Supermarkets, warehouses and airports cannot find enough night staff to scrub their floors. They need a robotic ride-on floor scrubber with a twin-disc head. A driver steers it by hand to teach a route. It then repeats the route alone, among people, racks and walls, and leaves the floor dry enough to walk on.

It works indoors on wet, detergent-covered hard floors, passes 1,000 mm doors and climbs short ramps. It must take the 330 mm (13 inch) discs and the 24 V chargers that sites already own. Cleaning staff change wearing parts and rinse the machine daily. Anyone at the seat or behind the machine must be able to stop it.

| Target | Value |
|---|---|
| Volume | 2,000 a year |
| Scrubbing path | 650 mm |
| Supply, rated draw | 24 V, 2,750 W |
| Work at rated draw | at least 1.5 h |
| Length x width x height, working | at most 1,850 x 950 x 1,600 mm |
| Mass without water or driver | at most 550 kg |
| Driver | 1,000 N on seat or floor |
| Clean water, waste water | at least 90 L each |
| Load on the discs | at least 75 kg |
| Travel speed | at least 5.5 km/h |
| Ramp, fully laden | 6 % |
| Aisle for turning about, not scrubbing | at most 2.1 m |
| Unscrubbed strip at a right-hand wall | at most 120 mm |
| Standards | EN 60335-2-72, IEC 63327 |
| Factory cost | €13,000 a machine, €600,000 of tooling |

---

## What the floor and the driver ask

I take 492 kg for the machine, 100 kg for the driver and 110 kg for one full tank: 702 kg, or 6,890 N. The water starts low in the middle and ends behind the rear axle. By estimate the front wheel therefore carries 3,000 N at first and 2,400 N at the end.

On a 6 % ramp the machine needs 413 N for the slope and about 138 N for rolling. At a 130 mm wheel radius that is 72 N m.

## Three wheels, and a front wheel that turns square

| Choice | Taken | Rejected, and why |
|---|---|---|
| Drive | one driven, steered front wheel | two driven rear wheels: a second motor, gear and brake, and no direct link from the handwheel |
| Steering lock | ±90°: turns about in 1.82 m | ±60°: needs 2.51 m |
| Discs | staggered 100 mm | abreast: 330 mm discs on 320 mm centres collide |
| Large hollow parts | rotational moulding | injection moulding: tools for a 1.5 m tank would use up the tooling money |
| Batteries | flooded lead-acid, 178 kg | lithium: lighter, but dearer, and the mass limit does not need it |

At 90° the machine turns about the middle of its rear axle. The nose sweeps 1,290 mm and the squeegee's corner 525 mm.

The wheel drive gives 62 N m continuously and 180 N m at peak, so a ramp is short-time work. Its 131 rpm on a 260 mm tyre makes 6.4 km/h.

## Steering by hand and by motor

The handwheel's shaft passes a universal joint to an upright shaft. A 15-tooth sprocket there drives a 45-tooth one above the wheel, so lock to lock takes one and a half turns. A 6 N m gearmotor acts on the same shaft through 20:50 gears: 6 × 2.5 × 3 = 45 N m, about 40 after losses, with 90 at peak.

Turning the tyre at a standstill needs about 3,000 N × 0.6 × 30 mm = 54 N m. The motor manages that only within its peak. By hand it takes 54 / 3 / 0.136 = 132 N at the rim, plus the motor's drag. The chain is pulled hardest when a driver heaves at the wheel against the steering stop: 45 N m / 0.023 m = 2.0 kN, under a quarter of what breaks an 06B chain.

Hard braking is worse for the kingpin. 3,000 N × 0.6 acts 300 mm below its 25 mm journal: 540 N m / 1,534 mm³ = 352 MPa. Structural steel would be at yield, so the kingpin is quenched and tempered 42CrMo4, which yields at about 550 MPa in so thick a bar; fatigue at the journal's sharp shoulder is still to be worked out. The lower 7205 bearing then sees about 8 kN, close to its static rating. Braking also shifts weight forward and adds grip, so the bought brake must slip at 1,800 N × 0.13 m = 234 N m; that is to be tested.

## Two discs that overlap

The discs stand 320 mm apart across the machine, so 320 + 330 = 650 mm, with 10 mm of overlap. The stagger makes their centre distance 335 mm and leaves 5 mm between them.

The head and the squeegee both stand 40 mm to the right. The path ends 365 mm from the middle and the squeegee's roller reaches 465 mm, so 100 mm stays unscrubbed, or 107 mm with the squeegee swung. With the squeegee alone offset it would be 140 mm.

Parallel links keep the head level while an actuator lifts it 50 mm. The actuator's rod presses through a 26 N/mm spring, so the head follows the floor. The spring is fitted 5 mm short and has 17 mm more to give: 572 N at most. The rod leans, but the links slope too, so about 95 % of that reaches the floor. With the head's own weight, about 45 kg, that makes roughly 100 kg.

At 75 kg each disc needs 368 N × 0.35 × 0.125 m = 16 N m. Its 450 W motor gives 19 N m at 225 rpm. At 100 kg it would need over 21 N m, so the controller stops the rod at a set motor current.

## Picking the water up

The squeegee is an arch that trails on an upright pin and swings ±8°. Its front blade spans 775 mm, 62 mm more than the path on each side. Castors limit the blades' bend to 3 mm. The knobs sit in slots open to the rear, so a snagged squeegee slips off instead of bending.

The fan's 33 L/s through a 38 mm hose is at most 29 m/s; whether that lifts the water and dries the floor, in bends too, is to be tested. Its 14 kPa pulls on the recovery tank's recessed front wall with about 0.39 × 0.60 m × 14 kPa = 3.3 kN, so that wall and the floor are ribbed; their creep needs a sum. A float shuts off the air when the tank is full.

## A steel spine under plastic tanks

A folded channel, 170 x 65 x 6 mm, runs from nose to tail under the clean tank. With all 6,890 N at the middle of the 966 mm wheelbase, it carries 1,664 N m / 13.3 cm³ = 125 MPa. S355's 355 MPa leaves room for bumps; the welds' fatigue is yet to be calculated. An open channel is soft in twist, which three wheels tolerate.

Cones inside the hollow floor cover end 6–8 mm below the tread's wall and stop its sag under the driver's feet.

| Pieces | Material | Process and what it asks |
|---|---|---|
| Two tanks, battery box, two covers, shroud, console | HDPE, 5–7 mm | rotational moulding: even walls, round edges; blind inserts in welded plugs keep wet walls closed |
| Sensor fascia, two pods | ABS, 3 mm | injection moulding: drafted openings |
| Front camera housing | aluminium A380 | die casting: drafted fins |
| Backbone, seat plate | S355 | laser-cut; backbone bent |
| Brackets, guards, head, arm | S235, mostly 3–6 mm | laser-cut, bent or welded, powder-coated: no press tools |
| Rear squeegee frame, blade straps | stainless 304 | laser-cut: stands in dirty water |
| Kingpin | 42CrMo4 | turned, zinc-plated |
| Shafts, steering gears | C45 | sawn bar; turned and hobbed |
| Blades; skirts | natural rubber; EPDM | die-cut strip |
| Wall rollers | acetal | turned |

Wheel drive, motors, actuators, fan, seat, sensors and batteries are bought.

## Power, leads and stopping

2,750 W at 24 V is 115 A, which sets a slow 150 A fuse and a 250 A contactor. Four 6 V, 280 Ah batteries give 280 × 0.8 / 115 = 1.9 h before the loss at high current. If the 280 Ah is a 20-hour rating, that loss takes about a third and leaves some 1.3 h, so I count the 1.5 h as missed. Before release the batteries must therefore be chosen by what they give at 115 A, at least 115 × 1.5 / 0.8 = 216 Ah, and the bay and the seat above it worked out to suit; larger ones may need a taller bay and eat into the 58 kg left under the mass limit. The model still has the four 280 Ah ones.

Stop buttons on the console and on the rear cover each open both sides of the contactor's coil. The drives lose power and the brake closes.

Leads run down beside the batteries, along the spine and up the column. The drive motor's lead has a loop for both locks, and the suction hose gives in length as the squeegee moves.

## Building and servicing it

1. Weld and coat the chassis; fit wheels, drive, head and squeegee arm.
2. Lower the clean tank over the spine; add floor and column; set the chain.
3. Fit guards, battery tray and box, controllers, recovery tank and rear cover.
4. Lower in the batteries; fit seat, console, sensors and shroud.

Discs unlatch by hand, and knobs and thumb screws free the squeegee and its blades. The seat tips 55° for the batteries. The rear cover opens only after the seat.

## Check against the brief

| Target | Verdict |
|---|---|
| 2,000 a year | processes chosen for it; capacity to be tested |
| 650 mm path, 330 mm discs | met |
| 24 V, 2,750 W | 24 V met; draw not shown: ratings total 2,530 W, but about 1,850 W of that is shaft power, so motor losses may pass the 220 W left; current limits to be set from the motors' curves |
| 1.5 h | missed: 1.9 h nominal, but about 1.3 h if the 280 Ah is a 20-hour rating; batteries to be chosen and tested |
| Size | met: 1,650 x 850 x 1,450 mm of 1,850 x 950 x 1,600 mm; 865 mm wide over the full swing, so it passes 1,000 mm doors |
| Mass | met: 492 kg of 550 kg, with the batteries as drawn |
| Driver, 1,000 N | seat plate holds: with all the weight on one slide 780 N × 110 mm / 428 mm³ = 200 MPa, of S355's 355; the battery box's ledges under it and the floor cover to be tested |
| 90 L each | designed for 110 L; to be tested by filling |
| 75 kg on discs | about 100 kg by estimate, 88 kg within the motors' rated torque; to be tested |
| 5.5 km/h | 6.4 km/h at rated motor speed, met |
| 6 % ramp | torque met for short climbs, 72 of 180 N m; grip on wet floor, at least 551 / 2,400 = 0.23, to be tested |
| 2.1 m aisle | met: 1.82 m, or 1.83 m with the squeegee swung |
| 120 mm strip | met by hand: 107 mm at worst, roller on the wall; alone, it has 13 mm for steering error, to be tested |
| Wearing parts changed by cleaning staff | discs and rear blades without tools; side blades and skirts need a hex key |
| Stop from seat and rear | buttons at both; function to be tested |
| Sites' 24 V chargers | socket and 40 A breaker fitted; plug and charging curve to be asked of the sites |
| Routes alone, among people | sensors fitted, software not in the model; safety-rated detection and stopping distance to be worked out |
| Wet floors, daily rinse | corrosion and sealing to be tested |
| Standards | to be tested |
| Cost | not costed; rotational moulds, laser-cut steel, one drive and lead-acid serve it; parts and tools to be priced |

Two weak spots stay open. Steering at a standstill needs a stronger motor, unless its peak is shown to last long enough. The lower kingpin bearing needs a larger size or a brake that slips sooner.

I don't accept a left side guard that lets a foot under the rear wheel. Its tab is therefore 8 mm thick and reaches down to the guard's foot; at 3 mm it would bend at a knock of about 90 N on the guard's end. The tab holds over 500 N, so the guard's own 3 mm sheet gives first: with 108 mm of its height at work, 162 mm³ × 235 MPa / 96 mm = 397 N. Whether that keeps a foot out is to be tested.

design.py (build123d, millimetres) builds the pieces and their assembly, and ends with product, the parts list, where each made piece names the folder of its shop programs. Its other words: bodies: what moves as one, the first standing still; joins: how the copies of a body hold; joints: a tree, each at 0 in the pose drawn; stops: copies that meet at the end of a range; loops: pins that close a linkage; couples: gears, screws, belts and cables; rolls: how it runs on the floor; cables: drawn only; order: each copy with the way it comes from, and how far; show: about six seconds of the product at work; along: threaded on before the wire is fixed; carries: the load of its use; yearly: how many are made in a year; spec: the ratings, loads, sizes and flows of such a product; drives: what moves each axis. Part 1 of 6:

FILE: design.py
"""Robotic ride-on floor scrubber with a 650 mm twin-disc head. The nose points to -y, the driver's left is +x."""

import math
from contextlib import contextmanager
from functools import cache

from build123d import *


X, Y, Z = Vector(1, 0, 0), Vector(0, 1, 0), Vector(0, 0, 1)
ADD, CUT, KEEP = Mode.ADD, Mode.SUBTRACT, Mode.INTERSECT
SIDES = (1, -1)
FAR = 1600


def sin(angle):
    return math.sin(math.radians(angle))


def cos(angle):
    return math.cos(math.radians(angle))


# ================================================================ sizes

# Wheels and axles
TYRE_D, AXLE_Z = 260, 130
FRONT_Y, REAR_Y = -20, 946
FRONT_TYRE_W, REAR_TYRE_W, REAR_WHEEL_X = 90, 80, 285

# Mouldings
TANK_WALL, BODY_WALL, TRIM_WALL, SKIN = 7, 6, 5, 3
EDGE_R = 5
DECK_Z, TAIL_Z, TAIL_Y = 470, 442, 793
FLOOR_Y0, FLOOR_Y1, FLOOR_Z0, FLOOR_Z1 = -80, 228, 404, 445
FLOOR_EAR = (190, 262, -66)  # its front edge falls back between these two widths, to this y
LATCH_X, LATCH_Y = 308, -26
TUNNEL_X, SPINE_Z = 92, 365
SADDLE_Z, OUTRIGGER_Y, OUTRIGGER_Z = 300, 712, 208
WELL_X, WELL_Y0, WELL_Y1, WELL_Z = 192, 250, 870, 395
BAY_X, BAY_Y, CHEEK_X, LEDGE_Z, CHEEK_Z = 238, 258, 266, 800, 868
RIM_Z, LID_Z, LID_RECESS_Y = 1045, 1052, 900
HOSE_Y, INLET_Y, INLET_Z, GROOVE_Y, TIE_X, TIE_Y = 1278, 1212, 972, 1232, 95, 1262
DRAIN_X, DRAIN_Y, DRAIN_ZS, DRAIN_HOSE_Y = 185, 1084, (470, 208), 1260  # each drain leaves level with its tank's floor
FULL_Z, FLOAT_X, FLOAT_POCKET = 895, -120, 24  # 110 L
COLUMN_X, COLUMN_Y = 135, -85
FASCIA_X, FASCIA_H = 111, 360
BADGE_Z, BADGE_Y = 716, -303
POD_X = 274
FILLER = Plane((-312, 868, 420), Y, (-sin(35), 0, cos(35))).location
DOOR, DOOR_W, DOOR_H = Plane((-190, 222, 632), X, (0, -cos(4), -sin(4))), 156, 244
CHARGER_X, CHARGER_Y, CHARGER_Z = 95, 230, 705
PANEL_X, PANEL_V, PANEL_W, PANEL_H = 178, -8, 172, 160
DASH = Plane((0, 0, 1157), X, (0, sin(15), cos(15)))
CHIN = Plane((0, 0, 1010), X, (0, sin(8), cos(8)))
SENSOR_LEAN = 17
SENSORS = Plane((0, -100, 1183), X, (0, -cos(SENSOR_LEAN), sin(SENSOR_LEAN)))
FAN_Y, FAN_H, FAN_WELL, EXHAUST_H, COOLING_Z, DUCT_D = 1040, 178, 185, 40, 1150, 40
TANK_RIB_ZS, TANK_RIB_XS, TANK_RIB_Y = (600, 700, 800), (-84, 0, 84), 1150
FLOOR_CONES, BUCKET_PORT = [(x, y) for x in (-210, -70, 70, 210) for y in (0, 110)], (210, 110)
NUT_GROOVES, NUT_GROOVE_D = ((506, 570), (678, 708)), 12

# Scrub head: two 13 inch discs, staggered so that their tracks overlap
PAD_D, PATH_W = 330, 650
BRUSH_X = (PATH_W - PAD_D) / 2
BRUSHES = [(BRUSH_X, 400), (-BRUSH_X, 500)]
OFFSET = 40  # head and rear squeegee stand out so far to the right, to scrub along walls; each motor stands as far beside its output shaft
HEAD_Z, HEAD_X, HEAD_Y0, HEAD_Y1, HEAD_LIFT = 112, 335, 222, 676, 50
SIDE_PIN_X, SIDE_PIN_YS, SIDE_KNOB_Z = 298, (290, 540), 86
NOZZLE_R = 92
LINK_X, LINK_Y, LINK_ZS, LINK_RUN, LINK_DROP = 215, 90, (212, 258), 188, 75
SIDE_PATH = [(340, 156), (364, 310, 600), (362, 480, 420), (318, 664)]
SIDE_TOP, SIDE_FOOT, SIDE_BOLT_Z = HEAD_Z, 38, 50

# Steel: plate thicknesses, and the backbone under the tank
PLATE, SHEET, PLATE_R = 6, 4, 8
SPINE_X, SPINE_Y0, SPINE_Y1 = 85, -221, 1085
AXLE_D, AXLE_X = 50, 250
BEARER_YS, BEARER = (330, 790), 30
PIN_D, BUSH_D, BUSH_FLANGE, PLAY, END_PLAY = 12, 16, 1.5, 0.2, 0.6
CLEVIS_GAP, CLEVIS_H, ACTUATOR_L = 21, 30, 290
CLEVIS_GRIP, SHIM, WASHER = 29.5, 3.5, 2  # the shims are packed to suit the welded widths, from 0 to 8 a side
HEAD_TRAVEL, ARM_TRAVEL = 70, 30  # strokes of the two actuators, from limit switch to limit switch
ROD_FLOAT, ROD_SPRING, PLUNGER = 17, 71, (16, 12)  # slot in each rod's end, fitted length of its spring, plunger
HEAD_CLEVIS_Y, ARM_CLEVIS_Y = 420, 1050

# Steering: chain 06B, spur gears of module 2, bearings 7205 and UCFL204
CHAIN_PITCH, ROLLER_D, SPROCKET_TEETH, SPROCKET_Z, SPROCKET_T = 9.525, 6.35, (45, 15), 294, 5
SHAFT_D, SHAFT_Y, SHAFT_Z0, CARDAN_Z, RAKE = 20, FRONT_Y - 135, 290, 644, 20
YOKE_SEAT, YOKE_PIN, SPROCKET_PIN_Z, GEAR_PIN_Z = 26, 40, 309, 495
MODULE, GEAR_TEETH, GEAR_Z, GEAR_W, GEAR_HUB = 2, (50, 20), 486, 16, 20
MOTOR_X = MODULE * sum(GEAR_TEETH) / 2
SHELF_Z, UPPER_BEARING, WHEEL_HUB, WHEEL_PIN, WHEEL_RISE, WHEEL_D = 546, 310, 578, 596, 623, 300
RAKED = Plane((0, SHAFT_Y, CARDAN_Z), X, (0, sin(RAKE), cos(RAKE))).location
KINGPIN_Z, JOURNAL_D, BEARING_D, BEARING_W, BEARING_GAP, NUT_D, NUT_PITCH = 284, 25, 52, 15, 35, 20, 1.5
WHEEL_BEARING_X = 272
STEER, STOP_W, STOP_R = 90, 30, 92
CHAIN_TAKE_UP, MESH_SETTING = 3, 1.5  # each way, in slots under the lowest bearing and under the motor

# Rear squeegee: an arch about a centre ahead of it
ARCH_Y, ARCH_R, CHANNEL, ARCH_HALF, ARCH_Z, RIB_Z = 666, 600, 27, 40.5, 56, 25
BLADE_T, STRAP_T, RIB_T = 4, 2, 3
ARCH_BOLTS, ARCH_BOLT_Z = [15.6 * (k - 2.5) for k in range(6)], 40
ARM_Y, ARM_Z, ARM_TOP, ARM_LIFT, SWING_Y, SWING, SWING_STOP = 1000, 105, 165, 12, 1100, 8, 45
CARRIER_Z = ARCH_Z + SHEET + PLATE
TONGUE_Z = CARRIER_Z + PLAY + BUSH_FLANGE
CASTER_X, CASTER_Y, CASTER_D = 112, 1198, 50
BLADE_FLEX = 3  # the blades lie over until the castors land; washers on the castors' stems set it
LEVELLING, PIVOT_D, PIVOT_L = 3, 25, 46.5  # slots for the arm's two pivots set the blades' level and pitch; tube for the swing's two bushes
CASTER_Z = CASTER_D / 2 + BLADE_FLEX
ROLLER_OD, ROLLER_W = 70, 24

# Perimeter guards, as paths along their inner faces
GUARD_PATH = [(-372, -78), (-262, -236, 120), (-112, -298, 160), (150, -298, 160), (312, -212, 90), (312, 85)]
GUARD_Z0, GUARD_Z1, GUARD_BOLT_Z = 52, 138, 68
GUARD_GAP, GUARD_PIN_YS = 3, (-38, 48)
GUARD_RIB_Z, GUARD_RIB_W = 84, 32
SIDE_GUARD_X, SIDE_GUARD_TOP, SIDE_GUARD_END = 354, 192, 808
GUARD_TAB_T = 8  # the left guard's sheet bends before its tab does
LEFT_GUARD_PATH = [(310, 620), (SIDE_GUARD_X, 654, 16), (SIDE_GUARD_X, SIDE_GUARD_END)]
RIGHT_GUARD_PATH = [(-SIDE_GUARD_X, SIDE_GUARD_END), (-SIDE_GUARD_X, 744, 12), (-322, OUTRIGGER_Y, 12), (-250, OUTRIGGER_Y)]

# Seat, batteries and electrics
SEAT_Z, SEAT_X, SEAT_HINGE, SEAT_TILT = 815, 260, (214, 807), 55
# The cover's weight, 16 N m, shuts it against its hinges' 8; fully open it gives 5 and stays
LID_HINGE, LID_TILT = (871, 1066), 45  # behind the batteries' way out
# The gas spring holds the seat open; shut, the seat's weight overcomes it
STRUT_X, STRUT_EYE, STRUT_FOOT, STRUT_HEAD, STRUT_TRAVEL = 224, 16, (440, 520), (312, 756), 100
HINGE_L, HINGE_W, HINGE_LEAF = 100, 40, 50  # the seat's flush hinges, whose leaf lies inside the base
BATTERY, BATTERY_Y = (176, 296, 340), 562
PEDAL_XS, PEDAL_Y, PEDAL_Z, PEDAL_TRAVEL = (-162, -216), -128, 535, 15
PEDAL_FOOT, PEDAL_HOLES, PEDAL_PAD, PEDAL_LEAN = DECK_Z + PLATE, (15, 31), (100, 30), 30
PAD_OFFSETS = (40, -6)  # the brake's pad stands behind the column, 52 clear of the other
STRAP_X, STRAP_HOOK = 290, (92, 1098)
BOARD_W, BOARD_H, BOARD_HOLES = 130, 96, (60, 43)
BOARD_BOX, BOARD_EARS, LEAD_HEIGHT = (150, 116, 50), (68, 66), 36
# Place of each plug, and the diameter of its lead
BOARD_PLUGS = {"supply": (-48, 35, 6), "cover": (-31, 35, 6), "rear stop": (-13, 35, 5), "float": (2, 35, 4), "seat": (13, 35, 4), "charger": (24, 35, 4), "controllers": (42, 35, 6),
               "key": (-48, -35, 5), "computer": (-33, -35, 7), "horn": (-18, -35, 4), "front stop": (-4, -35, 5), "coil": (14, -35, 5), "console": (40, -35, 7)}
FUSE_POCKET, FUSE_X, FUSE_Z, BREAKER_PITCH = (-222, -140, 545, 720), -202, 632, 70
GASKET_T, GASKET_GAP = 2, 1.6  # washers stop the fan gasket at a fifth of squeeze
LIDAR_LEAD_Z = 146
WINDOW, WINDOW_W, EYE_V, EYE_W, LIDAR_V, LIDAR_TILT = (96, -238, -122), 15, -99, 52, -30, 21
DEPTH_V, DEPTH_FOOT_V, DEPTH_TILT, POD_TILT = -205, -222, 15, 35  # the front depth camera looks 15 degrees down, the side ones 35
FASCIA_SEAM_V = -70


# ================================================================ modelling aids


def shifted(points, by, closed=True):
    """A polygon moved to its right by that much, with the turn at each corner (+ to the left)."""
    spots, out = [Vector(p[0], p[1]) for p in points], []
    for k, p in enumerate(spots):
        before, after = (p - spots[k - 1]).normalized(), (spots[(k + 1) % len(spots)] - p).normalized()
        if not closed:
            before, after = after if k == 0 else before, before if k == len(spots) - 1 else after
        mitre = (before + after).cross(Z) / (1 + before.dot(after))
        out.append((p + mitre * by, math.atan2(before.cross(after).Z, before.dot(after))))
    return out


def outline(points, radius=0, grow=0):
    """The face of a polygon of corners (u, v) or (u, v, radius), grown all round."""
    if sum(a[0] * b[1] - a[1] * b[0] for a, b in zip(points, [*points[1:], points[0]])) < 0:
        points = points[::-1]
    corners, arcs = shifted(points, grow), []
    for k, (p, turn) in enumerate(corners):
        r = points[k][2] if len(points[k]) > 2 else radius
        r = max(r + grow * math.copysign(1, turn), 0) if r and abs(turn) > 1e-6 else 0
        back, on = (corners[k - 1][0] - p).normalized(), (corners[(k + 1) % len(corners)][0] - p).normalized()
        leg = r * math.tan(abs(turn) / 2)
        arcs.append((p + back * leg, p + (back + on).normalized() * r * (1 / math.cos(turn / 2) - 1) if r else None, p + on * leg))
    edges = []
    for (start, middle, end), following in zip(arcs, [*arcs[1:], arcs[0]]):
        if middle is not None:
            edges.append(Edge.make_three_point_arc(start, middle, end))
        if (following[0] - end).length > 1e-4:
            edges.append(Edge.make_line(end, following[0]))
    return Face(Wire(edges))


def rect(u0, u1, v0, v1):
    return [(u0, v0), (u1, v0), (u1, v1), (u0, v1)]


def paired(half):
    """A symmetric polygon from its +u half."""
    return [*half, *[(-p[0], *p[1:]) for p in reversed(half) if p[0]]]


def strip(path, near, far, radius):
    """The polygon of bent sheet that lies from near to far on the right of a path; radius: inside its bends, unless a corner names its own."""
    def line(by):
        radii = [p[2] if len(p) > 2 else radius for p in path]
        return [(p.X, p.Y, abs(turn) > 1e-6 and r + (by - near if turn > 0 else far - by)) for (p, turn), r in zip(shifted(path, by, False), radii)]
    return line(near) + line(far)[::-1]


def band(path, thickness, radius=None):
    """The section of bent sheet that lies on the right of a path."""
    return outline(strip(path, 0, thickness, radius or thickness))


def extruded(axis, face, start, end):
    """A face, or a polygon, drawn out along "x" (u, v = y, z), "y" (x, z), "z" (x, y) or a plane's normal."""
    face = outline(face) if isinstance(face, list) else face
    plane = {"x": Plane.YZ, "y": Plane.XZ, "z": Plane.XY}[axis] if isinstance(axis, str) else axis
    way = -1 if isinstance(axis, str) and axis == "y" else 1
    return Solid.extrude(plane.offset(way * start) * face, plane.z_dir * way * (end - start))


def prism(axis, face, start, end, mode=ADD):
    add(extruded(axis, face, start, end), mode=mode)


def brick(x0, x1, y0, y1, z0, z1, radius=0, mode=ADD):
    prism("z", outline(rect(x0, x1, y0, y1), radius), z0, z1, mode)


def disc(diameter, u=0, v=0):
    return Face(Wire(Edge.make_circle(diameter / 2, Plane((u, v, 0)))))


def turned(profile, at=Location(), mode=ADD):
    """A profile of (radius, height) revolved about z."""
    add(at * Solid.revolve(Plane.XZ * outline(profile), 360, Axis.Z), mode=mode)


def seat(point, way, across=None):
    """A place whose z points that way."""
    way = Vector(way).normalized()
    return Plane(Vector(point), across or (X if abs(way.X) < 1e-6 else Y if abs(way.Y) < 1e-6 else Z.cross(way)), way).location


def seats(points, way):
    return [seat(p, way) for p in points]


def sunk(places, depth):
    return [at * Pos(0, 0, -depth) for at in places]


def holes(places, diameter, depth, above=0.0, mode=CUT):
    """Round holes down the z of each place."""
    add([at * Solid.make_cylinder(diameter / 2, depth + above, Plane.XY.offset(-depth)) for at in places], mode=mode)


def slots(places, width, play, depth):
    """Slots down the z of each place, which run so far each way along its y."""
    face = outline(rect(-width / 2, width / 2, -play - width / 2, play + width / 2), width / 2)
    add([at * extruded("z", face, -depth, 0) for at in places], mode=CUT)


def slab(axis, points, start, end, radius, rim, grow=0):
    """A prism with rounded corners and rims, grown all round."""
    solid = extruded(axis, outline(points, radius, grow), start - grow, end + grow)
    if not rim:
        return solid
    way = {"x": X, "y": Y, "z": Z}[axis] if isinstance(axis, str) else axis.z_dir
    return solid.fillet(rim + grow, [e for e in solid.edges() if abs(e.tangent_at(0.5).dot(way)) < 0.5])


def puck(at, diameter, start, end, rim, grow=0):
    """A cylinder along the z of a place, with rounded rims, grown all round."""
    r, low, high = diameter / 2 + grow, start - grow, end + grow
    return at * Solid.revolve(Plane.XZ * outline([(0, low), (r, low, rim + grow), (r, high, rim + grow), (0, high)]), 360, Axis.Z)


def scoop(form, cutters, radius=0):
    """Takes the cutters out of a moulded form and rounds the edges that they leave."""
    add(cutters, mode=CUT)
    if radius:
        fillet(form.edges(Select.NEW), radius)


def hollow(form, wall):
    """A rotational moulding: the form less the same form one wall smaller."""
    add(form())
    add(form(wall), mode=CUT)


def eased(points, blends, closed):
    """Poles of a polygon whose corners are blended over the given setbacks; a setback of 0 is a crown that runs on to its neighbours' blends."""
    poles, count = [], len(points)
    for k in range(count if closed else count - 1):
        a, b, s, t = points[k], points[(k + 1) % count], blends[k], blends[(k + 1) % count]
        span = (b - a).length
        if not closed and k in (0, count - 2):
            leave = (t if k == 0 else s) or span / 2
            share = min(leave / span, 0.8)
            poles += [a, a + (b - a) * (1 - share) / 2, b + (a - b) * share] if k == 0 else [a, a + (b - a) * share, b + (a - b) * (1 - share) / 2, b]
        elif s and t:
            share = min(1 / span, 0.9 / (s + t))
            p, q = a + (b - a) * s * share, b + (a - b) * t * share
            poles += [a, p, (p + q) / 2, q]
        else:
            poles += [a, a + (b - a) * (min(s / span, 0.7) if s else 1 - min(t / span, 0.7) if t else 0.5)]
    return poles[1:] + poles[:2] if closed else poles


def sampled(row, slope=False):
    """Five points on each parabola of a row of poles, with the ends shared between neighbours, or the directions there."""
    out = []
    for k in range(0, len(row) - 1, 2):
        a, b, c = row[k:k + 3]
        part = [((b - a) * (1 - t) + (c - b) * t).normalized() if slope else a * (1 - t) ** 2 + b * 2 * t * (1 - t) + c * t * t for t in (0, 0.25, 0.5, 0.75, 1)]
        out = [*out[:-1], (out[-1] + part[0]) / 2, *part[1:]] if out else part
    return out


def quartics(row):
    """Poles of the curves of fourth degree that run through a row of points, five at a time."""
    out = [row[0]]
    for k in range(0, len(row) - 1, 4):
        a, b, c, d, e = row[k:k + 5]
        out += [(a * -13 + b * 48 - c * 36 + d * 16 - e * 3) / 12, (a * 13 - b * 64 + c * 120 - d * 64 + e * 13) / 18, (a * -3 + b * 16 - c * 36 + d * 48 - e * 13) / 12, e]
    return out


def columns(rule, net, **words):
    return [list(row) for row in zip(*(rule(column, **words) for column in zip(*net)))]


def grown(net, by):
    """The poles of the surface that lies so far outside a net of parabolas."""
    area = lambda row: sum((a.cross(b) for a, b in zip(row, row[1:])), Vector())
    by *= math.copysign(1, area(net[len(net) // 2]).dot(sum(net[-1], Vector()) - sum(net[0], Vector())))
    rings, upward, moved = columns(sampled, net), columns(sampled, [sampled(row) for row in net], slope=True), []
    for i, (row, ups) in enumerate(zip(rings, upward)):
        normals = [along.cross(up).normalized() for along, up in zip(sampled(row, True), ups)]
        normals[0] = normals[-1] = (normals[0] + normals[-1]).normalized()
        if i in (0, len(rings) - 1):
            normals = [area(row).normalized() * (1 if i else -1)] * len(ups)
        moved.append(quartics([p + n * by for p, n in zip(sampled(row), normals)]))
    return columns(quartics, moved)


def sculpt(rings, corners, edges, grow=0.0):
    """A smooth body through rings of points, the first and last of them flat. corners: the blend at each point of a ring; edges: the blend at each ring; grow: its skin moved outward."""
    net = columns(eased, [eased([Vector(p) for p in row], corners, True) for row in rings], blends=edges, closed=False)
    net, n = (grown(net, grow), 4) if grow else (net, 2)
    steps = range(0, len(net[0]) - 1, n)
    faces = [Face.make_bezier_surface([row[k:k + n + 1] for row in net[i:i + n + 1]]) for i in range(0, len(net) - 1, n) for k in steps]
    faces += [Face(Wire([Edge.make_bezier(*row[k:k + n + 1]) for k in steps])) for row in (net[0], net[-1])]
    return Solid(Shell(faces))


def ring(half):
    """A ring from its left half, front to rear; points on the middle plane stand once."""
    return [*half, *[(-x, y, z) for x, y, z in reversed(half) if x]]


# ================================================================ places of parts and fasteners; a screw's place is under its head, with z pointing out


def belly(y):
    """Height of the solution tank's underside."""
    return 245 - 0.062 * y


def grid(us, vs, w=0, on=Location()):
    return [on * Pos(u, v, w) for u in us for v in vs]


def pair(u):
    return (u, -u)


def circle(radius, count, first=0, on=Location()):
    return [on * Pos(radius * cos(first + 360 * k / count), radius * sin(first + 360 * k / count)) for k in range(count)]


def on_path(path, spots, z, out):
    """Places on the straights of a path, as (straight, share of it), standing so far to its right."""
    places = []
    for k, share in spots:
        a, b = Vector(*path[k][:2], z), Vector(*path[k + 1][:2], z)
        way = (b - a).normalized().cross(Z)
        places.append(seat(a + (b - a) * share + way * out, way))
    return places


def mirrored(places, side=-1):
    flip = lambda v: Vector(v.X * side, v.Y, v.Z)
    return [seat(flip(at.position), flip(at.z_axis.direction)) for at in places]


def both(places):
    return [*places, *mirrored(places)]


def flanks(x, spots):
    """Places on both sides that point outward, at (y, z)."""
    return [seat((x * s, y, z), X * s) for s in SIDES for y, z in spots]


def reach(start, z):
    """Where an actuator that starts at (y, z) ends at another height, as a run along y."""
    return math.sqrt(ACTUATOR_L ** 2 - (z - start[1]) ** 2)


def swung(point, pivot, angle):
    y, z = point[0] - pivot[0], point[1] - pivot[1]
    return pivot[0] + y * cos(angle) - z * sin(angle), pivot[1] + y * sin(angle) + z * cos(angle)


def toward(start, end, x=0):
    """The place of a strut whose z runs from one (y, z) to another."""
    return seat((x, *start), (0, end[0] - start[0], end[1] - start[1]), X)


FLIP = Rot(180, 0, 0)
WEB_Z = SPINE_Z - PLATE
HEAD_EYE, ARM_EYE = (HEAD_CLEVIS_Y, HEAD_Z + CLEVIS_H), (ARM_CLEVIS_Y, ARM_TOP + CLEVIS_H)
HEAD_ANCHOR = (HEAD_CLEVIS_Y + reach(HEAD_EYE, WEB_Z - CLEVIS_H), WEB_Z - CLEVIS_H)
ARM_ANCHOR = (ARM_CLEVIS_Y - reach(ARM_EYE, WEB_Z - CLEVIS_H), WEB_Z - CLEVIS_H)
LINK_L, LINK_SLOPE = math.hypot(LINK_RUN, LINK_DROP), math.degrees(math.atan2(LINK_DROP, LINK_RUN))
LINK_TIE = 0.7 * LINK_L
LINK_OUT = LINK_X - SHIM - END_PLAY - BUSH_FLANGE
CHEEK_IN = SPINE_X - 2 * PLATE
ARM_OUT = CHEEK_IN - WASHER - END_PLAY - BUSH_FLANGE
HEAD_UP = round(math.dist(HEAD_ANCHOR, (HEAD_EYE[0] + math.sqrt(LINK_L ** 2 - (LINK_DROP - HEAD_LIFT) ** 2) - LINK_RUN, HEAD_EYE[1] + HEAD_LIFT)) - ACTUATOR_L, 1)
ARM_UP = round(math.dist(ARM_ANCHOR, swung(ARM_EYE, (ARM_Y, ARM_Z), ARM_LIFT)) - ACTUATOR_L, 1)

# Chassis and steering
KINGPIN = Pos(0, FRONT_Y, 0)
HOUSING_BOLTS = circle(46, 4, 0, KINGPIN * Pos(0, 0, SPINE_Z))
SWIVEL_BOLTS = circle(45, 4, 45, KINGPIN * Pos(0, 0, SPROCKET_Z + SPROCKET_T))
ANGLE_SCREWS = grid(pair(13), [FRONT_Y], SPINE_Z + 35)
COLUMN_BOLTS = grid(pair(54), (SHAFT_Y - 45, SHAFT_Y + 45), SPINE_Z + PLATE)
FLANGE_BEARINGS = [Pos(0, SHAFT_Y, SPINE_Z + PLATE), Pos(0, SHAFT_Y, SHELF_Z), RAKED * Pos(0, 0, UPPER_BEARING) * Rot(0, 0, 90)]
FLANGE_BOLTS = [grid([0], pair(45), 11, at) for at in FLANGE_BEARINGS]
MOTOR_SCREWS = circle(25, 4, 45, Pos(MOTOR_X, SHAFT_Y, SHELF_Z - SHEET) * FLIP)
SHELF_SCREWS = flanks(COLUMN_X, [(-185, 578), (-115, 578)])
CARRIER_SCREWS = flanks(COLUMN_X, [(-176, 652), (-176, 790)])
MODULE_SCREWS = mirrored([seat(SENSORS.from_local_coords((COLUMN_X, v, -27)), X) for v in (-250, -318)], 1)
MODULE_SCREWS += mirrored(MODULE_SCREWS)
COMPUTER = seat((0, -205, 720), -Y)
WIRE_WAYS = grid(pair(54), [SHAFT_Y], SPINE_Z + PLATE)
SENSOR_WAY = Pos(52, -66, SPINE_Z)
SEAT_WAY, LIDAR_WAY, HORN_WAY = Pos(0, 300, SEAT_Z), *seats([(0, SPINE_Y0, LIDAR_LEAD_Z), (56, SPINE_Y0, 318)], Y)
EDGE_CLIPS = [Pos((SPINE_X - PLATE / 2) * s, y, SADDLE_Z) * Rot(0, 0, 90 - 90 * s) for s in SIDES for y in (45, 200, 385, 675)]
SADDLE_SHOULDER = 238
DRIVE_CLIP = Pos(LINK_X + PLATE / 2, 10, SADDLE_SHOULDER) * FLIP
HORN = seat((0, SPINE_Y0 - PLATE, 315), -Y)

# Mouldings on the chassis
TANK_BOLTS = seats([(x, y, WEB_Z) for x in pair(45) for y in (228, 1062)], -Z)
OUTRIGGER_BOLTS = seats([(x, OUTRIGGER_Y + 30, OUTRIGGER_Z - 5) for x in pair(225)], -Z)
TRAY_SCREWS = grid(pair(70), BEARER_YS, WELL_Z + SHEET)
TRAY_TIES = seats([(x, WELL_Y1 - SHEET, 490) for x in pair(120)], -Y)
TIE_BOLTS = [seats([(x, TIE_Y + SHEET, z) for x in pair(TIE_X)], Y) for z in (TAIL_Z - 34, TAIL_Z + 34)]
RAIL_FEET = [Pos(x, y, DECK_Z + SKIN) for x in pair(213) for y in (362, 735)]
RAIL_BOLTS = [seat(((BAY_X - SKIN) * s, y, 760), -X * s) for s in SIDES for y in (460, 735)]
STRUT_PIVOT = seat((BAY_X - SKIN, *STRUT_FOOT), -X)
LATCHES = flanks(LATCH_X, [(LATCH_Y, 395)])
LATCH_SCREWS, LATCH_KEEPERS = flanks(LATCH_X + 5, [(LATCH_Y, 345)]), flanks(LATCH_X, [(LATCH_Y, 445)])
KEEPERS = grid(pair(258), [214], DECK_Z)
KEEPER_SCREWS = [at * Pos(u, -10, 2) for at in KEEPERS for u in pair(24)]
PEDALS = [Pos(x, PEDAL_Y, PEDAL_Z) for x in PEDAL_XS]
PEDAL_SCREWS = [Pos(x + u, PEDAL_Y + v, PEDAL_FOOT + 4) for x in PEDAL_XS for u in pair(PEDAL_HOLES[0]) for v in pair(PEDAL_HOLES[1])]
DOOR_SCREWS = grid(pair(64), pair(108), 2, DOOR.location)
CHARGER = seat((CHARGER_X, CHARGER_Y, CHARGER_Z), -Y)
CHARGER_SCREWS = grid(pair(18), [12], 6, CHARGER)
CHARGER_WAY = seat((CHARGER_X, BAY_Y, 768), Y)
SEAT_HINGES, LID_HINGES = [Pos(x, *SEAT_HINGE) for x in pair(150)], [Pos(x, *LID_HINGE) for x in pair(110)]
HINGE_BASE_HOLES, HINGE_LEAF_HOLES = grid(pair(38), [12], -4), grid(pair(13), [28], 5)
SEAT_HINGE_SCREWS = [[at * hole for at in SEAT_HINGES for hole in places] for places in (HINGE_BASE_HOLES, sunk(HINGE_LEAF_HOLES, -SKIN))]
LID_HINGE_SCREWS = [[at * seat((u, y, z), -Y) for at in LID_HINGES for u in pair(18)] for y, z in ((WELL_Y1 - 4 - LID_HINGE[0], -49), (LID_RECESS_Y - 4 - LID_HINGE[0], 30))]
STRUT_SCREWS = grid([192], (STRUT_HEAD[0] - 38, STRUT_HEAD[0] + 38), SEAT_Z)
SEAT_BOLTS = seats([(x, y, SEAT_Z - SKIN) for x in pair(140) for y in (365, 650)], -Z)
STRUT_PIN = seat((STRUT_X + 5 - STRUT_EYE, *STRUT_HEAD), X)
SEAT_BUMPERS = grid(pair(250), (365, 560, 755), SEAT_Z - SKIN)
SHOULDER = Plane((0, 824.9, 965), X, (0, -173, 50)).location
REELS = [SHOULDER * Pos(272, 0), SHOULDER * Pos(-272, 0) * Rot(0, 0, 180)]
REEL_SCREWS = [at * Pos(-54, v, 4) for at in REELS for v in pair(45)]
STRAP_POSTS = flanks(POD_X, [STRAP_HOOK])
NOSE_SCREWS = seats([(x, -316, 230) for x in pair(81)], -Y)
SHROUD_SCREWS = flanks(COLUMN_X + TRIM_WALL, [(-226, 580), (-205, 930)])
BADGE = seat((0, BADGE_Y, BADGE_Z), -Y)
BADGE_PEGS = grid(pair(55), [0], 0, BADGE)

# Console and sensors
CONSOLE_BOLTS = grid(pair(95), (66, 0), SHEET, CHIN.location * FLIP)
PANELS = [DASH.location * Pos(PANEL_X * s, PANEL_V) for s in SIDES]
PANEL_SCREWS = [at * Pos(u, v, 2) for at in PANELS for u in pair(76) for v in pair(70)]
PANEL_STOP, PANEL_KEY, PANEL_ROCKER = (PANELS[1] * Pos(u, -42, 2) for u in (-46, 2, 44))
PANEL_BUTTONS = grid(pair(24), (2, 40), 2, PANELS[1])
POD_SCREWS = flanks(POD_X + SKIN, [(-78, 1147), (50, 1112)])
POD_DEPTH, POD_EYE = (268, -58, 1104), (22, 1095)
CAMERA_FOOT = WINDOW_W + 2 * SKIN
CAMERA_SEAT = SENSORS.location * Pos(0, DEPTH_V, CAMERA_FOOT) * Rot(SENSOR_LEAN + DEPTH_TILT, 0, 0) * Pos(0, 54)
HOUSING_BACK = Pos(0, 5) * Rot(DEPTH_TILT, 0, 0)  # the housing stands upright; its back and its floor lean with the camera
DEPTH_CAMERAS = [CAMERA_SEAT * Pos(0, 0, 5) * Rot(0, 0, 90), *both([seat(POD_DEPTH, (cos(POD_TILT), 0, -sin(POD_TILT)))])]
EYES = [SENSORS.location * Pos(0, EYE_V, EYE_W), *[at * Rot(0, 0, 90) for at in flanks(POD_X, [POD_EYE])]]
DEPTH_SCREWS = [grid(pair(29), [0], 26, at) for at in DEPTH_CAMERAS]
EYE_SCREWS = [grid(pair(24), [0], 4, at) for at in EYES]
FASCIA_POSTS, EYE_POSTS = (grid(pair(24), [v], 0, SENSORS.location) for v in (DEPTH_FOOT_V, EYE_V))
LIDAR_SEAT = SENSORS.location * Pos(0, LIDAR_V, SKIN) * Rot(-LIDAR_TILT, 0, 0)
LIDARS = [LIDAR_SEAT * Pos(0, -34), Pos(0, -266, 119)]
LIDAR_SCREWS = [grid(pair(20), [18], t, at * FLIP) for at, t in zip(LIDARS, (SKIN, PLATE))]
LIDAR_FOOT_SCREWS = grid(pair(20), [14], SKIN, SENSORS.location * FLIP)
VISOR_SCREWS = grid(pair(12), [0], 87.5, LIDARS[0])
WING_LAMPS = both([seat((280, -137.3, 1160), (19, -72, 67))])

# Rear cover
LID_LAMPS = both([seat((196, 1090, 1242.3), (18, 23, 96))])
BEACON = seat((0, 955, 1320.6), (0, 13, 148))
BEACON_SCREWS = circle(34, 3, 90, BEACON * Pos(0, 0, 5))
LID_PLATES = [seat((0, 1093, 1299.05), (0, 38, 160)), seat((0, 1215.95, 1155), (0, 224, 48))]
LID_PLATE_SCREWS = [at * Pos(u, 0, 2) for at in LID_PLATES for u in pair(34)]
FAN = Pos(0, FAN_Y, LID_Z)
FAN_PLATE = FAN * Pos(0, 0, -GASKET_GAP)
CAGE = FAN_PLATE * FLIP * Pos(0, 0, 2)
FAN_PLATE_SCREWS, FAN_SCREWS = circle(95, 4, 45, CAGE), circle(60, 3, 90, CAGE)
TANK_MOUTH = (215, 926, 1158, 60)  # half width, front, rear, corner radius
# The fan's working air leaves by the muffler; its motor breathes the dry air in the cover and blows it out through the vent tube
EXHAUST = seat((0, FAN_Y + 52, LID_Z + EXHAUST_H), Y)
MUFFLER_L, BAFFLE_R, BAFFLE_H, COLLAR_T = 140, 76, 103, 10
COOLING_OUT, COOLING_IN = seat((0, LID_RECESS_Y, COOLING_Z), -Y), seats([(x, LID_RECESS_Y, 1190) for x in (*pair(58), *pair(90))], -Y)

# Water
INLET = seat((0, INLET_Y, INLET_Z), Y)
SPOUT = seat((0, INLET_Y - BODY_WALL - 1, INLET_Z), -Y) * Rot(0, 0, 55)  # it throws the water down and aside, away from the fan
DRAINS = [seat((DRAIN_X * s, DRAIN_Y, z), Y) for s, z in zip(SIDES, DRAIN_ZS)]
DRAIN_CAPS = [seat((DRAIN_X, INLET_Y, FULL_Z + 80), Y), seat((-DRAIN_X, GROOVE_Y, 845), Y)]
FILTER, TANK_GAUGE = (seat((x, 840, belly(840)), (0, -0.062, -1)) for x in pair(170))
FLOAT_SWITCH = seat((FLOAT_X, WELL_Y1 + FLOAT_POCKET, FULL_Z), -Y)
BOSS_H, PIPE_D = 8, 21.3  # 1/2 NPT in spin-weld bosses
HOSE_D, SPIGOT_D = 38, 40  # the cuffs stretch by a twentieth
BUCKET_FILL = seat((*BUCKET_PORT, FLOOR_Z0 + (FLOOR_Z1 - FLOOR_Z0) * (BUCKET_PORT[1] - FLOOR_Y0) / (FLOOR_Y1 - FLOOR_Y0)), (0, FLOOR_Z0 - FLOOR_Z1, FLOOR_Y1 - FLOOR_Y0))

# Scrub head, about its own middle
DECK = Pos(-OFFSET, 0, 0)
BRUSH_MOTORS = [Pos(x, y, HEAD_Z) for x, y in BRUSHES]
BRUSH_BOLTS = [b for at in BRUSH_MOTORS for b in circle(68, 4, 45, at * FLIP * Pos(0, 0, SHEET))]
DRIVE_DOGS = circle(42, 3, 90, Pos(0, 0, 58) * FLIP)
SIDE_PINS = grid([SIDE_PIN_X], SIDE_PIN_YS, HEAD_Z)
SIDE_SCREWS = on_path(SIDE_PATH, [(0, 0.4), (1, 0.55), (2, 0.5), (2, 0.9)], SIDE_BOLT_Z, SHEET)
SIDE_LATCH = on_path(SIDE_PATH, [(0, 0.085)], SIDE_KNOB_Z, SHEET)[0]
SKIRTS = [seat((0, HEAD_Y0, 86), -Y), seat((0, HEAD_Y1, 86), Y) * Rot(0, 0, 180)]
SKIRT_HOLES = (-200, 0, 200)
NOZZLES = [at * Pos(NOZZLE_R * cos(a), NOZZLE_R * sin(a)) * Rot(0, 0, turn) for at, a, turn in zip(BRUSH_MOTORS, (130, 270), (0, 270))]
VALVE = Pos(NOZZLES[0].position.X, 590, HEAD_Z)
VALVE_SCREWS = grid(pair(26), [0], 4, VALVE)

# Rear squeegee
ARCH = Pos(-OFFSET, ARCH_Y, 0)
KNOBS = [Pos(x, ARCH_Y + math.sqrt((ARCH_R + CHANNEL / 2) ** 2 - (x + OFFSET) ** 2), CARRIER_Z) for x in pair(72)]
SUCTION = Pos(0, HOSE_Y, ARCH_Z + SHEET)
CASTERS = grid(pair(CASTER_X), [CASTER_Y], ARCH_Z + SHEET)
END_ROLLERS = grid(pair(390), [514], ARCH_Z + SHEET, ARCH)
ARCH_SCREWS = [[ARCH * seat((r * sin(a), r * cos(a), ARCH_BOLT_Z), (s * sin(a), s * cos(a), 0)) for a in ARCH_BOLTS]
               for s, r in ((-1, ARCH_R - RIB_T - BLADE_T - STRAP_T), (1, ARCH_R + CHANNEL + RIB_T + BLADE_T + STRAP_T))]

# Guards
GUARD_SCREWS = on_path(GUARD_PATH, [(0, 0.14), (0, 0.72), (2, 0.27), (2, 0.58), (3, 0.5), (4, 0.3), (4, 0.9)], GUARD_BOLT_Z, SHEET + 5)
GUARD_PINS = flanks(LINK_X + PLATE, [(y, 170) for y in GUARD_PIN_YS])
GUARD_ROLLER = Pos(-390, -28, GUARD_Z1) * FLIP
SIDE_GUARD_BOLTS = seats([(x, OUTRIGGER_Y - SKIN, 176) for x in (266, 290)], -Y)
LEFT_GUARD_BOLTS = sunk(SIDE_GUARD_BOLTS, SKIN - GUARD_TAB_T)  # their heads lie on the thicker tab
LEFT_GUARD_SCREWS = on_path(LEFT_GUARD_PATH, [(0, 0.35), (1, 0.85)], GUARD_BOLT_Z, SKIN + 5)
RIGHT_GUARD_SCREWS = on_path(RIGHT_GUARD_PATH, [(0, 0.35), (2, 0.6)], GUARD_BOLT_Z, SKIN + 5)

# Electrics on the two rails beside the batteries
RIGHT_RAIL, LEFT_RAIL = (lambda y, z, s=s: seat(((BAY_X - SKIN) * s, y, z), -X * s, -Y * s) for s in (-1, 1))
CONTROLLERS = [RIGHT_RAIL(y, 625) for y in (440, 640)]
CONTROLLER_SCREWS = [at * Pos(u, v, 5.5) for at in CONTROLLERS for u in pair(75) for v in pair(68)]
CONTACTOR, BOARD = LEFT_RAIL(500, 540), LEFT_RAIL(635, 626)
CONTACTOR_SCREWS = grid(pair(42), [0], 5.5, CONTACTOR)
BOARD_BOX_SCREWS = grid(pair(BOARD_EARS[0]), pair(BOARD_EARS[1]), 4, BOARD)
BOARD_POSTS = grid(pair(BOARD_HOLES[0]), pair(BOARD_HOLES[1]), 0, BOARD)

# Main fuse and breakers behind the door; their terminals reach through the panel
FUSE = seat((FUSE_X, BAY_Y, FUSE_Z), -Y, Z)
FUSE_SCREWS, FUSE_STUDS = grid(pair(42), [0], 5.5, FUSE), grid(pair(24), [0], 0, FUSE)
BREAKERS = grid(pair(BREAKER_PITCH), [0], -SKIN, FUSE)
FUSE_PANEL_SCREWS = seats([(FUSE_X + u, BAY_Y + SKIN, FUSE_Z + v) for u in pair(11) for v in pair(101)], Y)

COMPUTER_SCREWS = grid(pair(98), pair(70), 5.5, COMPUTER)
BATTERIES = [Pos(x, BATTERY_Y + y, WELL_Z + SHEET) * Rot(0, 0, turn) for x, y, turn in ((90, 150, 0), (-90, 150, 180), (-90, -150, 0), (90, -150, 180))]

CLEARANCE = {4: 4.5, 5: 5.5, 6: 6.6, 8: 9, 10: 11}  # ISO 273
WELD_NUT = {4: (7, 3.5), 5: (9, 4.2), 6: (10, 5), 8: (14, 6.5), 10: (17, 8)}  # DIN 928: side, height
GROMMETS = {(24, 2 * PLATE): WIRE_WAYS, (16, PLATE): [SENSOR_WAY, LIDAR_WAY, HORN_WAY], (14, SKIN): [SEAT_WAY], (19, TRIM_WALL): LID_LAMPS + WING_LAMPS, (10, TRIM_WALL): BADGE_PEGS}  # by hole and panel

TANKS, INSERT_D, INSERT_CONE = ("Solution tank", "Recovery tank"), {5: 14, 6: 16, 8: 18}, 2
RIVET_NUT = {5: (7, 10, 10), 6: (9, 12.5, 11), 8: (11, 15, 14)}  # hole, bulge behind the wall, length of thread
BULGE, COUNTERSINK = 1.5, 1.2

# Wall of each moulding, its nuts as (thread, places on its skin), and its ports as (diameter, depth, places)
WALLS = {"Solution tank": TANK_WALL, "Recovery tank": BODY_WALL, **dict.fromkeys(("Floor cover", "Battery box", "Rear cover", "Shroud", "Console"), TRIM_WALL)}
INSERTS = {
    "Solution tank": [(8, sunk(TANK_BOLTS, PLATE) + sunk(OUTRIGGER_BOLTS, 5) + sunk(TIE_BOLTS[0], SHEET) + sunk(RAIL_FEET, SKIN)), (5, sunk(LATCH_SCREWS, 5))],
    "Floor cover": [(5, LATCH_KEEPERS + sunk(KEEPER_SCREWS, 2))],
    "Battery box": [(8, sunk(RAIL_BOLTS, SKIN)), (6, sunk(SEAT_HINGE_SCREWS[0], 3)), (5, sunk(DOOR_SCREWS, 2) + sunk(CHARGER_SCREWS, 6) + sunk(FUSE_PANEL_SCREWS, SKIN))],
    "Recovery tank": [(8, sunk(TRAY_TIES + TIE_BOLTS[1], SHEET)), (6, sunk(LID_HINGE_SCREWS[0] + REEL_SCREWS, 4)), (5, [at * Pos(0, 32) for at in DRAIN_CAPS])],
    "Rear cover": [(6, sunk(LID_HINGE_SCREWS[1], 4) + sunk(FAN_PLATE_SCREWS, 2 + GASKET_GAP)), (5, sunk(BEACON_SCREWS, 5) + sunk(LID_PLATE_SCREWS, 2))],
    "Shroud": [],
    "Console": [(8, sunk(CONSOLE_BOLTS, SHEET)), (5, sunk(PANEL_SCREWS, 2) + sunk(POD_SCREWS, SKIN) + STRAP_POSTS + sunk(DEPTH_SCREWS[1] + DEPTH_SCREWS[2], 26) + sunk(EYE_SCREWS[1] + EYE_SCREWS[2], 4))]}
PORTS = {
    "Solution tank": [(56, 10, [FILLER]), (SPIGOT_D, 10, DRAINS[1:]), (30, 10, [FILTER, TANK_GAUGE]), (70, 12, [BUCKET_FILL])],
    "Floor cover": [],
    "Battery box": [(18, 7, [CHARGER * Pos(0, 4)]), (28, 7, [CHARGER_WAY])],
    "Recovery tank": [(SPIGOT_D, 9, [INLET, DRAINS[0]]), (30, 9, [FLOAT_SWITCH])],
    "Rear cover": [(19, 8, LID_LAMPS), (14, 8, [BEACON]), (36, 8, LID_PLATES), (44, 8, [FAN * Pos(0, 0, FAN_WELL) * FLIP]), (24, 8, [*COOLING_IN, seat((0, LID_RECESS_Y, 1090), -Y)]),
                   (DUCT_D, 66, [COOLING_OUT]), (DUCT_D + 0.5, MUFFLER_L - 20, [EXHAUST * Pos(0, 0, MUFFLER_L + 2)]), (8, 8, seats([(x, 1100, LID_Z) for x in pair(256)], -Z))],
    "Shroud": [(20, 22, [at * Pos(0, 0, 82 if at.position.Z < 700 else 66) for at in SHROUD_SCREWS]), (6.6, 8, [at * Pos(0, 0, 1) for at in SHROUD_SCREWS]),
               (12, 14, NOSE_SCREWS), (6.6, 8, sunk(NOSE_SCREWS, 22)), (10, 8, BADGE_PEGS)],
    "Console": [(40, 175, [RAKED * Pos(0, 0, 545)]), (19, 8, WING_LAMPS), (24, 8, sunk(PANELS, 44) + grid(pair(52), [34], 0, CHIN.location * FLIP)), (14, 8, flanks(POD_X, [(-10, 1132)]))]}


# ================================================================ rotational mouldings


def drain_pocket(at, half, grow):
    """Room for the spigot's driver, and for the hose to rise in a wide bend."""
    x, y, z = at.position
    return slab("x", [(y, z - 150), (y, z + 36), (y + 190, z + 170), (y + 300, z + 170), (y + 300, z - 150)], x - half, x + half, 8, 4, grow)


def floor_seat(grow):
    plan = paired([(FLOOR_EAR[0], FLOOR_Y0, 30), (*FLOOR_EAR[1:], 30), (420, FLOOR_EAR[2]), (420, FLOOR_Y1)])
    slope = Plane((0, FLOOR_Y0, FLOOR_Z0), X, (0, FLOOR_Z0 - FLOOR_Z1, FLOOR_Y1 - FLOOR_Y0))
    room = slab("z", plan, 300, 600, 12, 0, grow).split(slope.offset(-grow))
    return room.fillet(4 + grow, room.faces().sort_by(Axis.Z)[0].edges())


@cache
def solution_tank_form(wall=0):
    def plan(inset, front, corner, side, tail, heights):
        points = [(0, -200 + inset), (200 - inset / 2, -200 + inset), (282 - inset, front + inset), (corner - inset, front + inset), (side - 9 - inset, 230),
                  (side - inset, 560), (side - 3 - inset, 950), (side - 34 - inset, tail - 20 - inset), (0, tail + 12 - inset)]
        return ring([(x, y, belly(y) if heights is None else z) for (x, y), z in zip(points, heights or [0] * 9)])

    shoulder = [385, 385, 388, 390, 420, 438, 424, 402, 402]
    rings = [plan(30, -72, 338, 358, 1228, None), plan(0, -72, 338, 358, 1228, None), plan(0, -82, 338, 366, 1262, [315] * 9), plan(0, -93, 334, 367, 1282, shoulder),
             plan(0, -96, 323, 357, 1275, [z + 18 for z in shoulder]), plan(0, -104, 314, 351, 1270, [DECK_Z] * 9), plan(26, -104, 314, 351, 1270, [DECK_Z] * 9)]
    half = [25, 12, 14, 0, 0, 0, 135]
    r = EDGE_R * (not wall)
    with BuildPart() as form:
        add(sculpt(rings, [0, *half, 0, *half[::-1]], [0, 14, 0, 11, 7, 13, 0], -wall))
        # Seats of the recovery tank and of the floor cover
        scoop(form, slab("x", rect(TAIL_Y, FAR, TAIL_Z, FAR), -500, 500, 6, 0, wall), r)
        scoop(form, floor_seat(wall))
        # Wheel arches, latch pockets and the filler's seat
        scoop(form, [puck(seat((0, REAR_Y, AXLE_Z), X * s), 300, REAR_WHEEL_X - 12, 500, 12, wall) for s in SIDES], r)
        scoop(form, [seat((0, REAR_Y, AXLE_Z), X * s) * Pos(0, 0, 322) * Solid.make_cone(136 + wall * 1.4, 206 + wall * 1.4, 70) for s in SIDES])
        scoop(form, [slab("x", [(LATCH_Y - 28, 312, 24), (LATCH_Y + 28, 312, 24), (LATCH_Y + 44, 520), (LATCH_Y - 40, 520)], *sorted((LATCH_X * s, 500 * s)), 12, 6, wall) for s in SIDES], r)
        scoop(form, puck(FILLER, 136, 0, 200, 8, wall), r)
        # Room for chassis, steering, brush motors and batteries
        scoop(form, slab("z", rect(-TUNNEL_X, TUNNEL_X, -300, 1135), 0, SPINE_Z, 20, 10, wall))
        scoop(form, slab("z", paired([(330, -300), (330, -154), (234, -92, 14), (234, 325)]), 0, SADDLE_Z, 30, 10, wall), r)
        scoop(form, [slab("z", rect(*sorted((x / 4, x * 1.56 - OFFSET * (x < 0))), y - 105, y + 105), 0, 345, 70, 14, wall) for x, y in BRUSHES])
        scoop(form, slab("z", paired([(COLUMN_X + 7, -300), (COLUMN_X + 7, COLUMN_Y + 9), (72, COLUMN_Y + 9, 14), (72, 52)]), 0, 600, 8, 0, wall))
        scoop(form, slab("z", rect(-WELL_X, WELL_X, WELL_Y0, WELL_Y1), WELL_Z, 600, 10, 4, wall))
        scoop(form, slab("z", rect(-104, 104, 285, 835), 0, 600, 20, 0, wall))
        scoop(form, [slab("z", rect(*sorted((160 * s, 240 * s)), 262, 332), 0, 600, 14, 0, wall) for s in SIDES])
        scoop(form, slab("z", rect(-312, 312, OUTRIGGER_Y - 8, OUTRIGGER_Y + 60), 0, OUTRIGGER_Z, 10, 4, wall))
        scoop(form, [slab("z", rect(x - w, x + w, y, FAR), 0, 600, r_, 0, wall) for x, w, y, r_ in ((0, 32, HOSE_Y - 34, 28), (-DRAIN_X, 40, GROOVE_Y, 10), *((TIE_X * s, 27, TIE_Y, 4) for s in SIDES))])
        scoop(form, drain_pocket(DRAINS[1], 38, wall))
    return form.part

def floor_cones(grow):
    """They back the tread under a foot; the widest also covers the bucket port's plug."""
    return [puck(Pos(*spot), 100 if spot == BUCKET_PORT else 56, 300, DECK_Z - 18, 6, grow) for spot in FLOOR_CONES]


@cache
def floor_cover_form(wall=0):
    def plan(inset, lift):
        y0, y1, ear = FLOOR_Y0 + 3, FLOOR_Y1 - 3, FLOOR_EAR[2] + 3
        under = lambda y: FLOOR_Z0 + (FLOOR_Z1 - FLOOR_Z0) * (y - FLOOR_Y0) / (FLOOR_Y1 - FLOOR_Y0)
        points = [(FLOOR_EAR[0] - 4, y0 + inset), (FLOOR_EAR[1] - 4, ear + inset), (323 - inset - 6 * lift, ear + inset), (347 - inset - 4 * lift, y1 - inset)]
        return ring([(x, y, DECK_Z if lift else under(y)) for x, y in points])

    with BuildPart() as form:
        add(sculpt([plan(16, 0), plan(0, 0), plan(0, 1), plan(16, 1)], [20] * 8, [0, 11, 11, 0], -wall))
        scoop(form, [slab("z", rect(*sorted((LATCH_X * s, 500 * s)), LATCH_Y - 60, LATCH_Y + 36), 0, 600, 6, 0, wall) for s in SIDES])
        # Anti-slip tread
        scoop(form, [puck(seat((0, y, DECK_Z + 10), X), 24, -285, 285, 8, wall) for y in range(-36, 180, 24)])
        scoop(form, floor_cones(wall))
    return form.part


@cache
def battery_box_form(wall=0):
    def section(y_low, y_mid, y_high, low, high, top, inset=0):
        """Across the box at one station: its foot, belly, shoulder and top."""
        points = [(low - inset, y_low, DECK_Z + inset), (low + 2 - inset, y_mid, 620), (high + 6 - inset, y_high, top - 70), (high - inset, y_high, top - inset)]
        return ring(points)

    rings = [ring([(x, 216 - (z - 620) * 0.07, z) for x, z in ((200, 530), (200, 620), (200, 700), (200, 740))]),
             ring([(262, 229, DECK_Z + 22), (262, 212, 620), (258, 206, 730), (254, 207, 778)]),
             section(233, 215, 209, 338, 322, 802), section(318, 311, 306, 346, 326, CHEEK_Z), section(560, 560, 560, 352, 332, CHEEK_Z),
             section(790, 790, 790, 347, 327, CHEEK_Z), section(790, 790, 790, 347, 327, CHEEK_Z, 28)]
    half = [14, 0, 0, 14]
    r = EDGE_R * (not wall)
    with BuildPart() as form:
        add(sculpt(rings, half + half[::-1], [0, 0, 56, 24, 0, 14, 0], -wall))
        scoop(form, slab("y", rect(-CHEEK_X, CHEEK_X, LEDGE_Z, FAR), 0, FAR, 6, 0, wall), r)
        scoop(form, slab("z", rect(-BAY_X, BAY_X, BAY_Y, FAR), 0, FAR, 12, 0, wall))
        # Grooves for the nuts behind the rails
        scoop(form, [slab("y", rect(-BAY_X - NUT_GROOVE_D, BAY_X + NUT_GROOVE_D, *span), 345, FAR, 6, 4, wall) for span in NUT_GROOVES])
        # The ends of the waist groove, the breaker door's recess and the charger socket's pocket
        scoop(form, [slab("x", rect(742, 900, 712, 786), *sorted((326 * s, 500 * s)), 34, 10, wall) for s in SIDES], r)
        scoop(form, slab(DOOR, rect(-DOOR_W / 2 - 3, DOOR_W / 2 + 3, -DOOR_H / 2 - 3, DOOR_H / 2 + 3), 0, 60, 8, 2, wall))
        scoop(form, slab("y", rect(*FUSE_POCKET), 100, 300, 16, 0, wall))
        scoop(form, slab("y", rect(CHARGER_X - 30, CHARGER_X + 30, CHARGER_Z - 26, CHARGER_Z + 26), 100, CHARGER_Y, 10, 4, wall))
    return form.part


@cache
def recovery_tank_form(wall=0):
    def plan(side, front, tail, z, z_tail=None, inset=0):
        z_tail = z_tail or z
        return ring([(side - 3 - inset, front + inset, z), (side + 3 - inset, 1000, (2 * z + z_tail) / 3), (side - 28 - inset, tail - 20 - inset, z_tail), (0, tail + 12 - inset, z_tail)])

    rings = [plan(348, 796, 1274, TAIL_Z, inset=28), plan(348, 796, 1274, TAIL_Z), plan(356, 796, 1304, 580), plan(348, 796, 1296, 714, 700), plan(326, 799, 1262, 740, 728),
             plan(324, 799, 1260, 764, 788), plan(340, 796, 1286, 790, 816), plan(333, 798, 1276, 872), plan(307, 848, 1234, RIM_Z), plan(307, 848, 1234, RIM_Z, inset=28)]
    half = [20, 0, 128]
    r = EDGE_R * (not wall)
    with BuildPart() as form:
        add(sculpt(rings, [*half, 0, *half[::-1]], [0, 14, 0, 12, 9, 9, 12, 20, 14, 0], -wall))
        # Recess for the batteries and the seat, scoop over the fill cap
        scoop(form, slab("z", rect(-197, 197, 600, WELL_Y1), 0, FAR, 14, 0, wall), r)
        scoop(form, slab("x", [(700, 380), (945, 380), (945, 592, 90), (700, 592)], -500, -258, 20, 14, wall), r)
        # Ribs in the front wall and the floor against 14 kPa of vacuum
        scoop(form, [slab("y", rect(-165, 165, z - 20, z + 20), 700, WELL_Y1 + 24, 14, 8, wall) for z in TANK_RIB_ZS])
        scoop(form, [slab("y", rect(x - 24, x + 24, 300, TAIL_Z + 20), 700, TANK_RIB_Y, 12, 8, wall) for x in TANK_RIB_XS])
        # Grooves for the hoses and seats for the ties
        scoop(form, [slab("y", rect(x - w, x + w, 300, top), y, FAR, w - 2, 6, wall) for x, w, y, top in
                     ((0, 38, INLET_Y, 1012), (DRAIN_X, 38, INLET_Y, 1010), (-DRAIN_X, 38, GROOVE_Y, 900), *((TIE_X * s, 27, TIE_Y, 545) for s in SIDES))])
        scoop(form, drain_pocket(DRAINS[0], 34, wall))
        scoop(form, puck(FLOAT_SWITCH, 64, 0, 80, 6, wall))
    return form.part


@cache
def rear_cover_form(wall=0):
    def section(side, crown, y_low, y_top, inset=0):
        """Across the cover: its foot, waist, shoulder and the raised middle."""
        points = [(side - inset, LID_Z + inset), (side - 36 - inset, crown - 108 - inset / 3), (side - 72 - inset / 2, crown - 64 - inset), (150 - inset / 3, crown - 50 - inset), (120 - inset / 2, crown - inset)]
        return ring([(x, y_low + (y_top - y_low) * (z - LID_Z) / (crown - LID_Z), z) for x, z in points])

    rings = [section(304, 1327, 850, 882, 24), section(304, 1327, 850, 882), section(304, 1314, 1040, 1030), section(276, 1276, 1238, 1190), section(276, 1276, 1238, 1190, 44)]
    half = [14, 16, 14, 12, 14]
    with BuildPart() as form:
        add(sculpt(rings, half + half[::-1], [0, 14, 25, 60, 0], -wall))
        scoop(form, slab("y", rect(-205, 205, 900, 1228), 700, LID_RECESS_Y, 70, 12, wall), EDGE_R * (not wall))
        # Well for the vacuum fan
        scoop(form, puck(Pos(0, FAN_Y, 0), 160, 900, LID_Z + FAN_WELL, 20, wall))
    return form.part


def shroud_rooms(grow):
    """What lies behind the shroud: its rear edge, the room for the tank's nose and the channel for the column."""
    return [slab("x", [(-104, 150), (-104, 208), (-75, 255, 20), (-110, 470, 14), (-208, 480, 30), (-201, 720, 900), (-191, 890, 600), (-163, 1042, 60), (-163, 1300), (300, 1300), (300, 150)], -500, 500, 0, 0, grow),
            slab("z", paired([(120, -288, 60), (206, -226, 80), (288, -112, 20), (288, 0, 10)]), 0, DECK_Z + 42, 0, 4, grow),
            slab("x", [(-266, 400, 8), (-262, 800, 300), (-236, 960, 200), (-180, 1080, 8), (-100, 1080, 8), (-100, 400, 8)], -COLUMN_X, COLUMN_X, 0, 4, grow)]
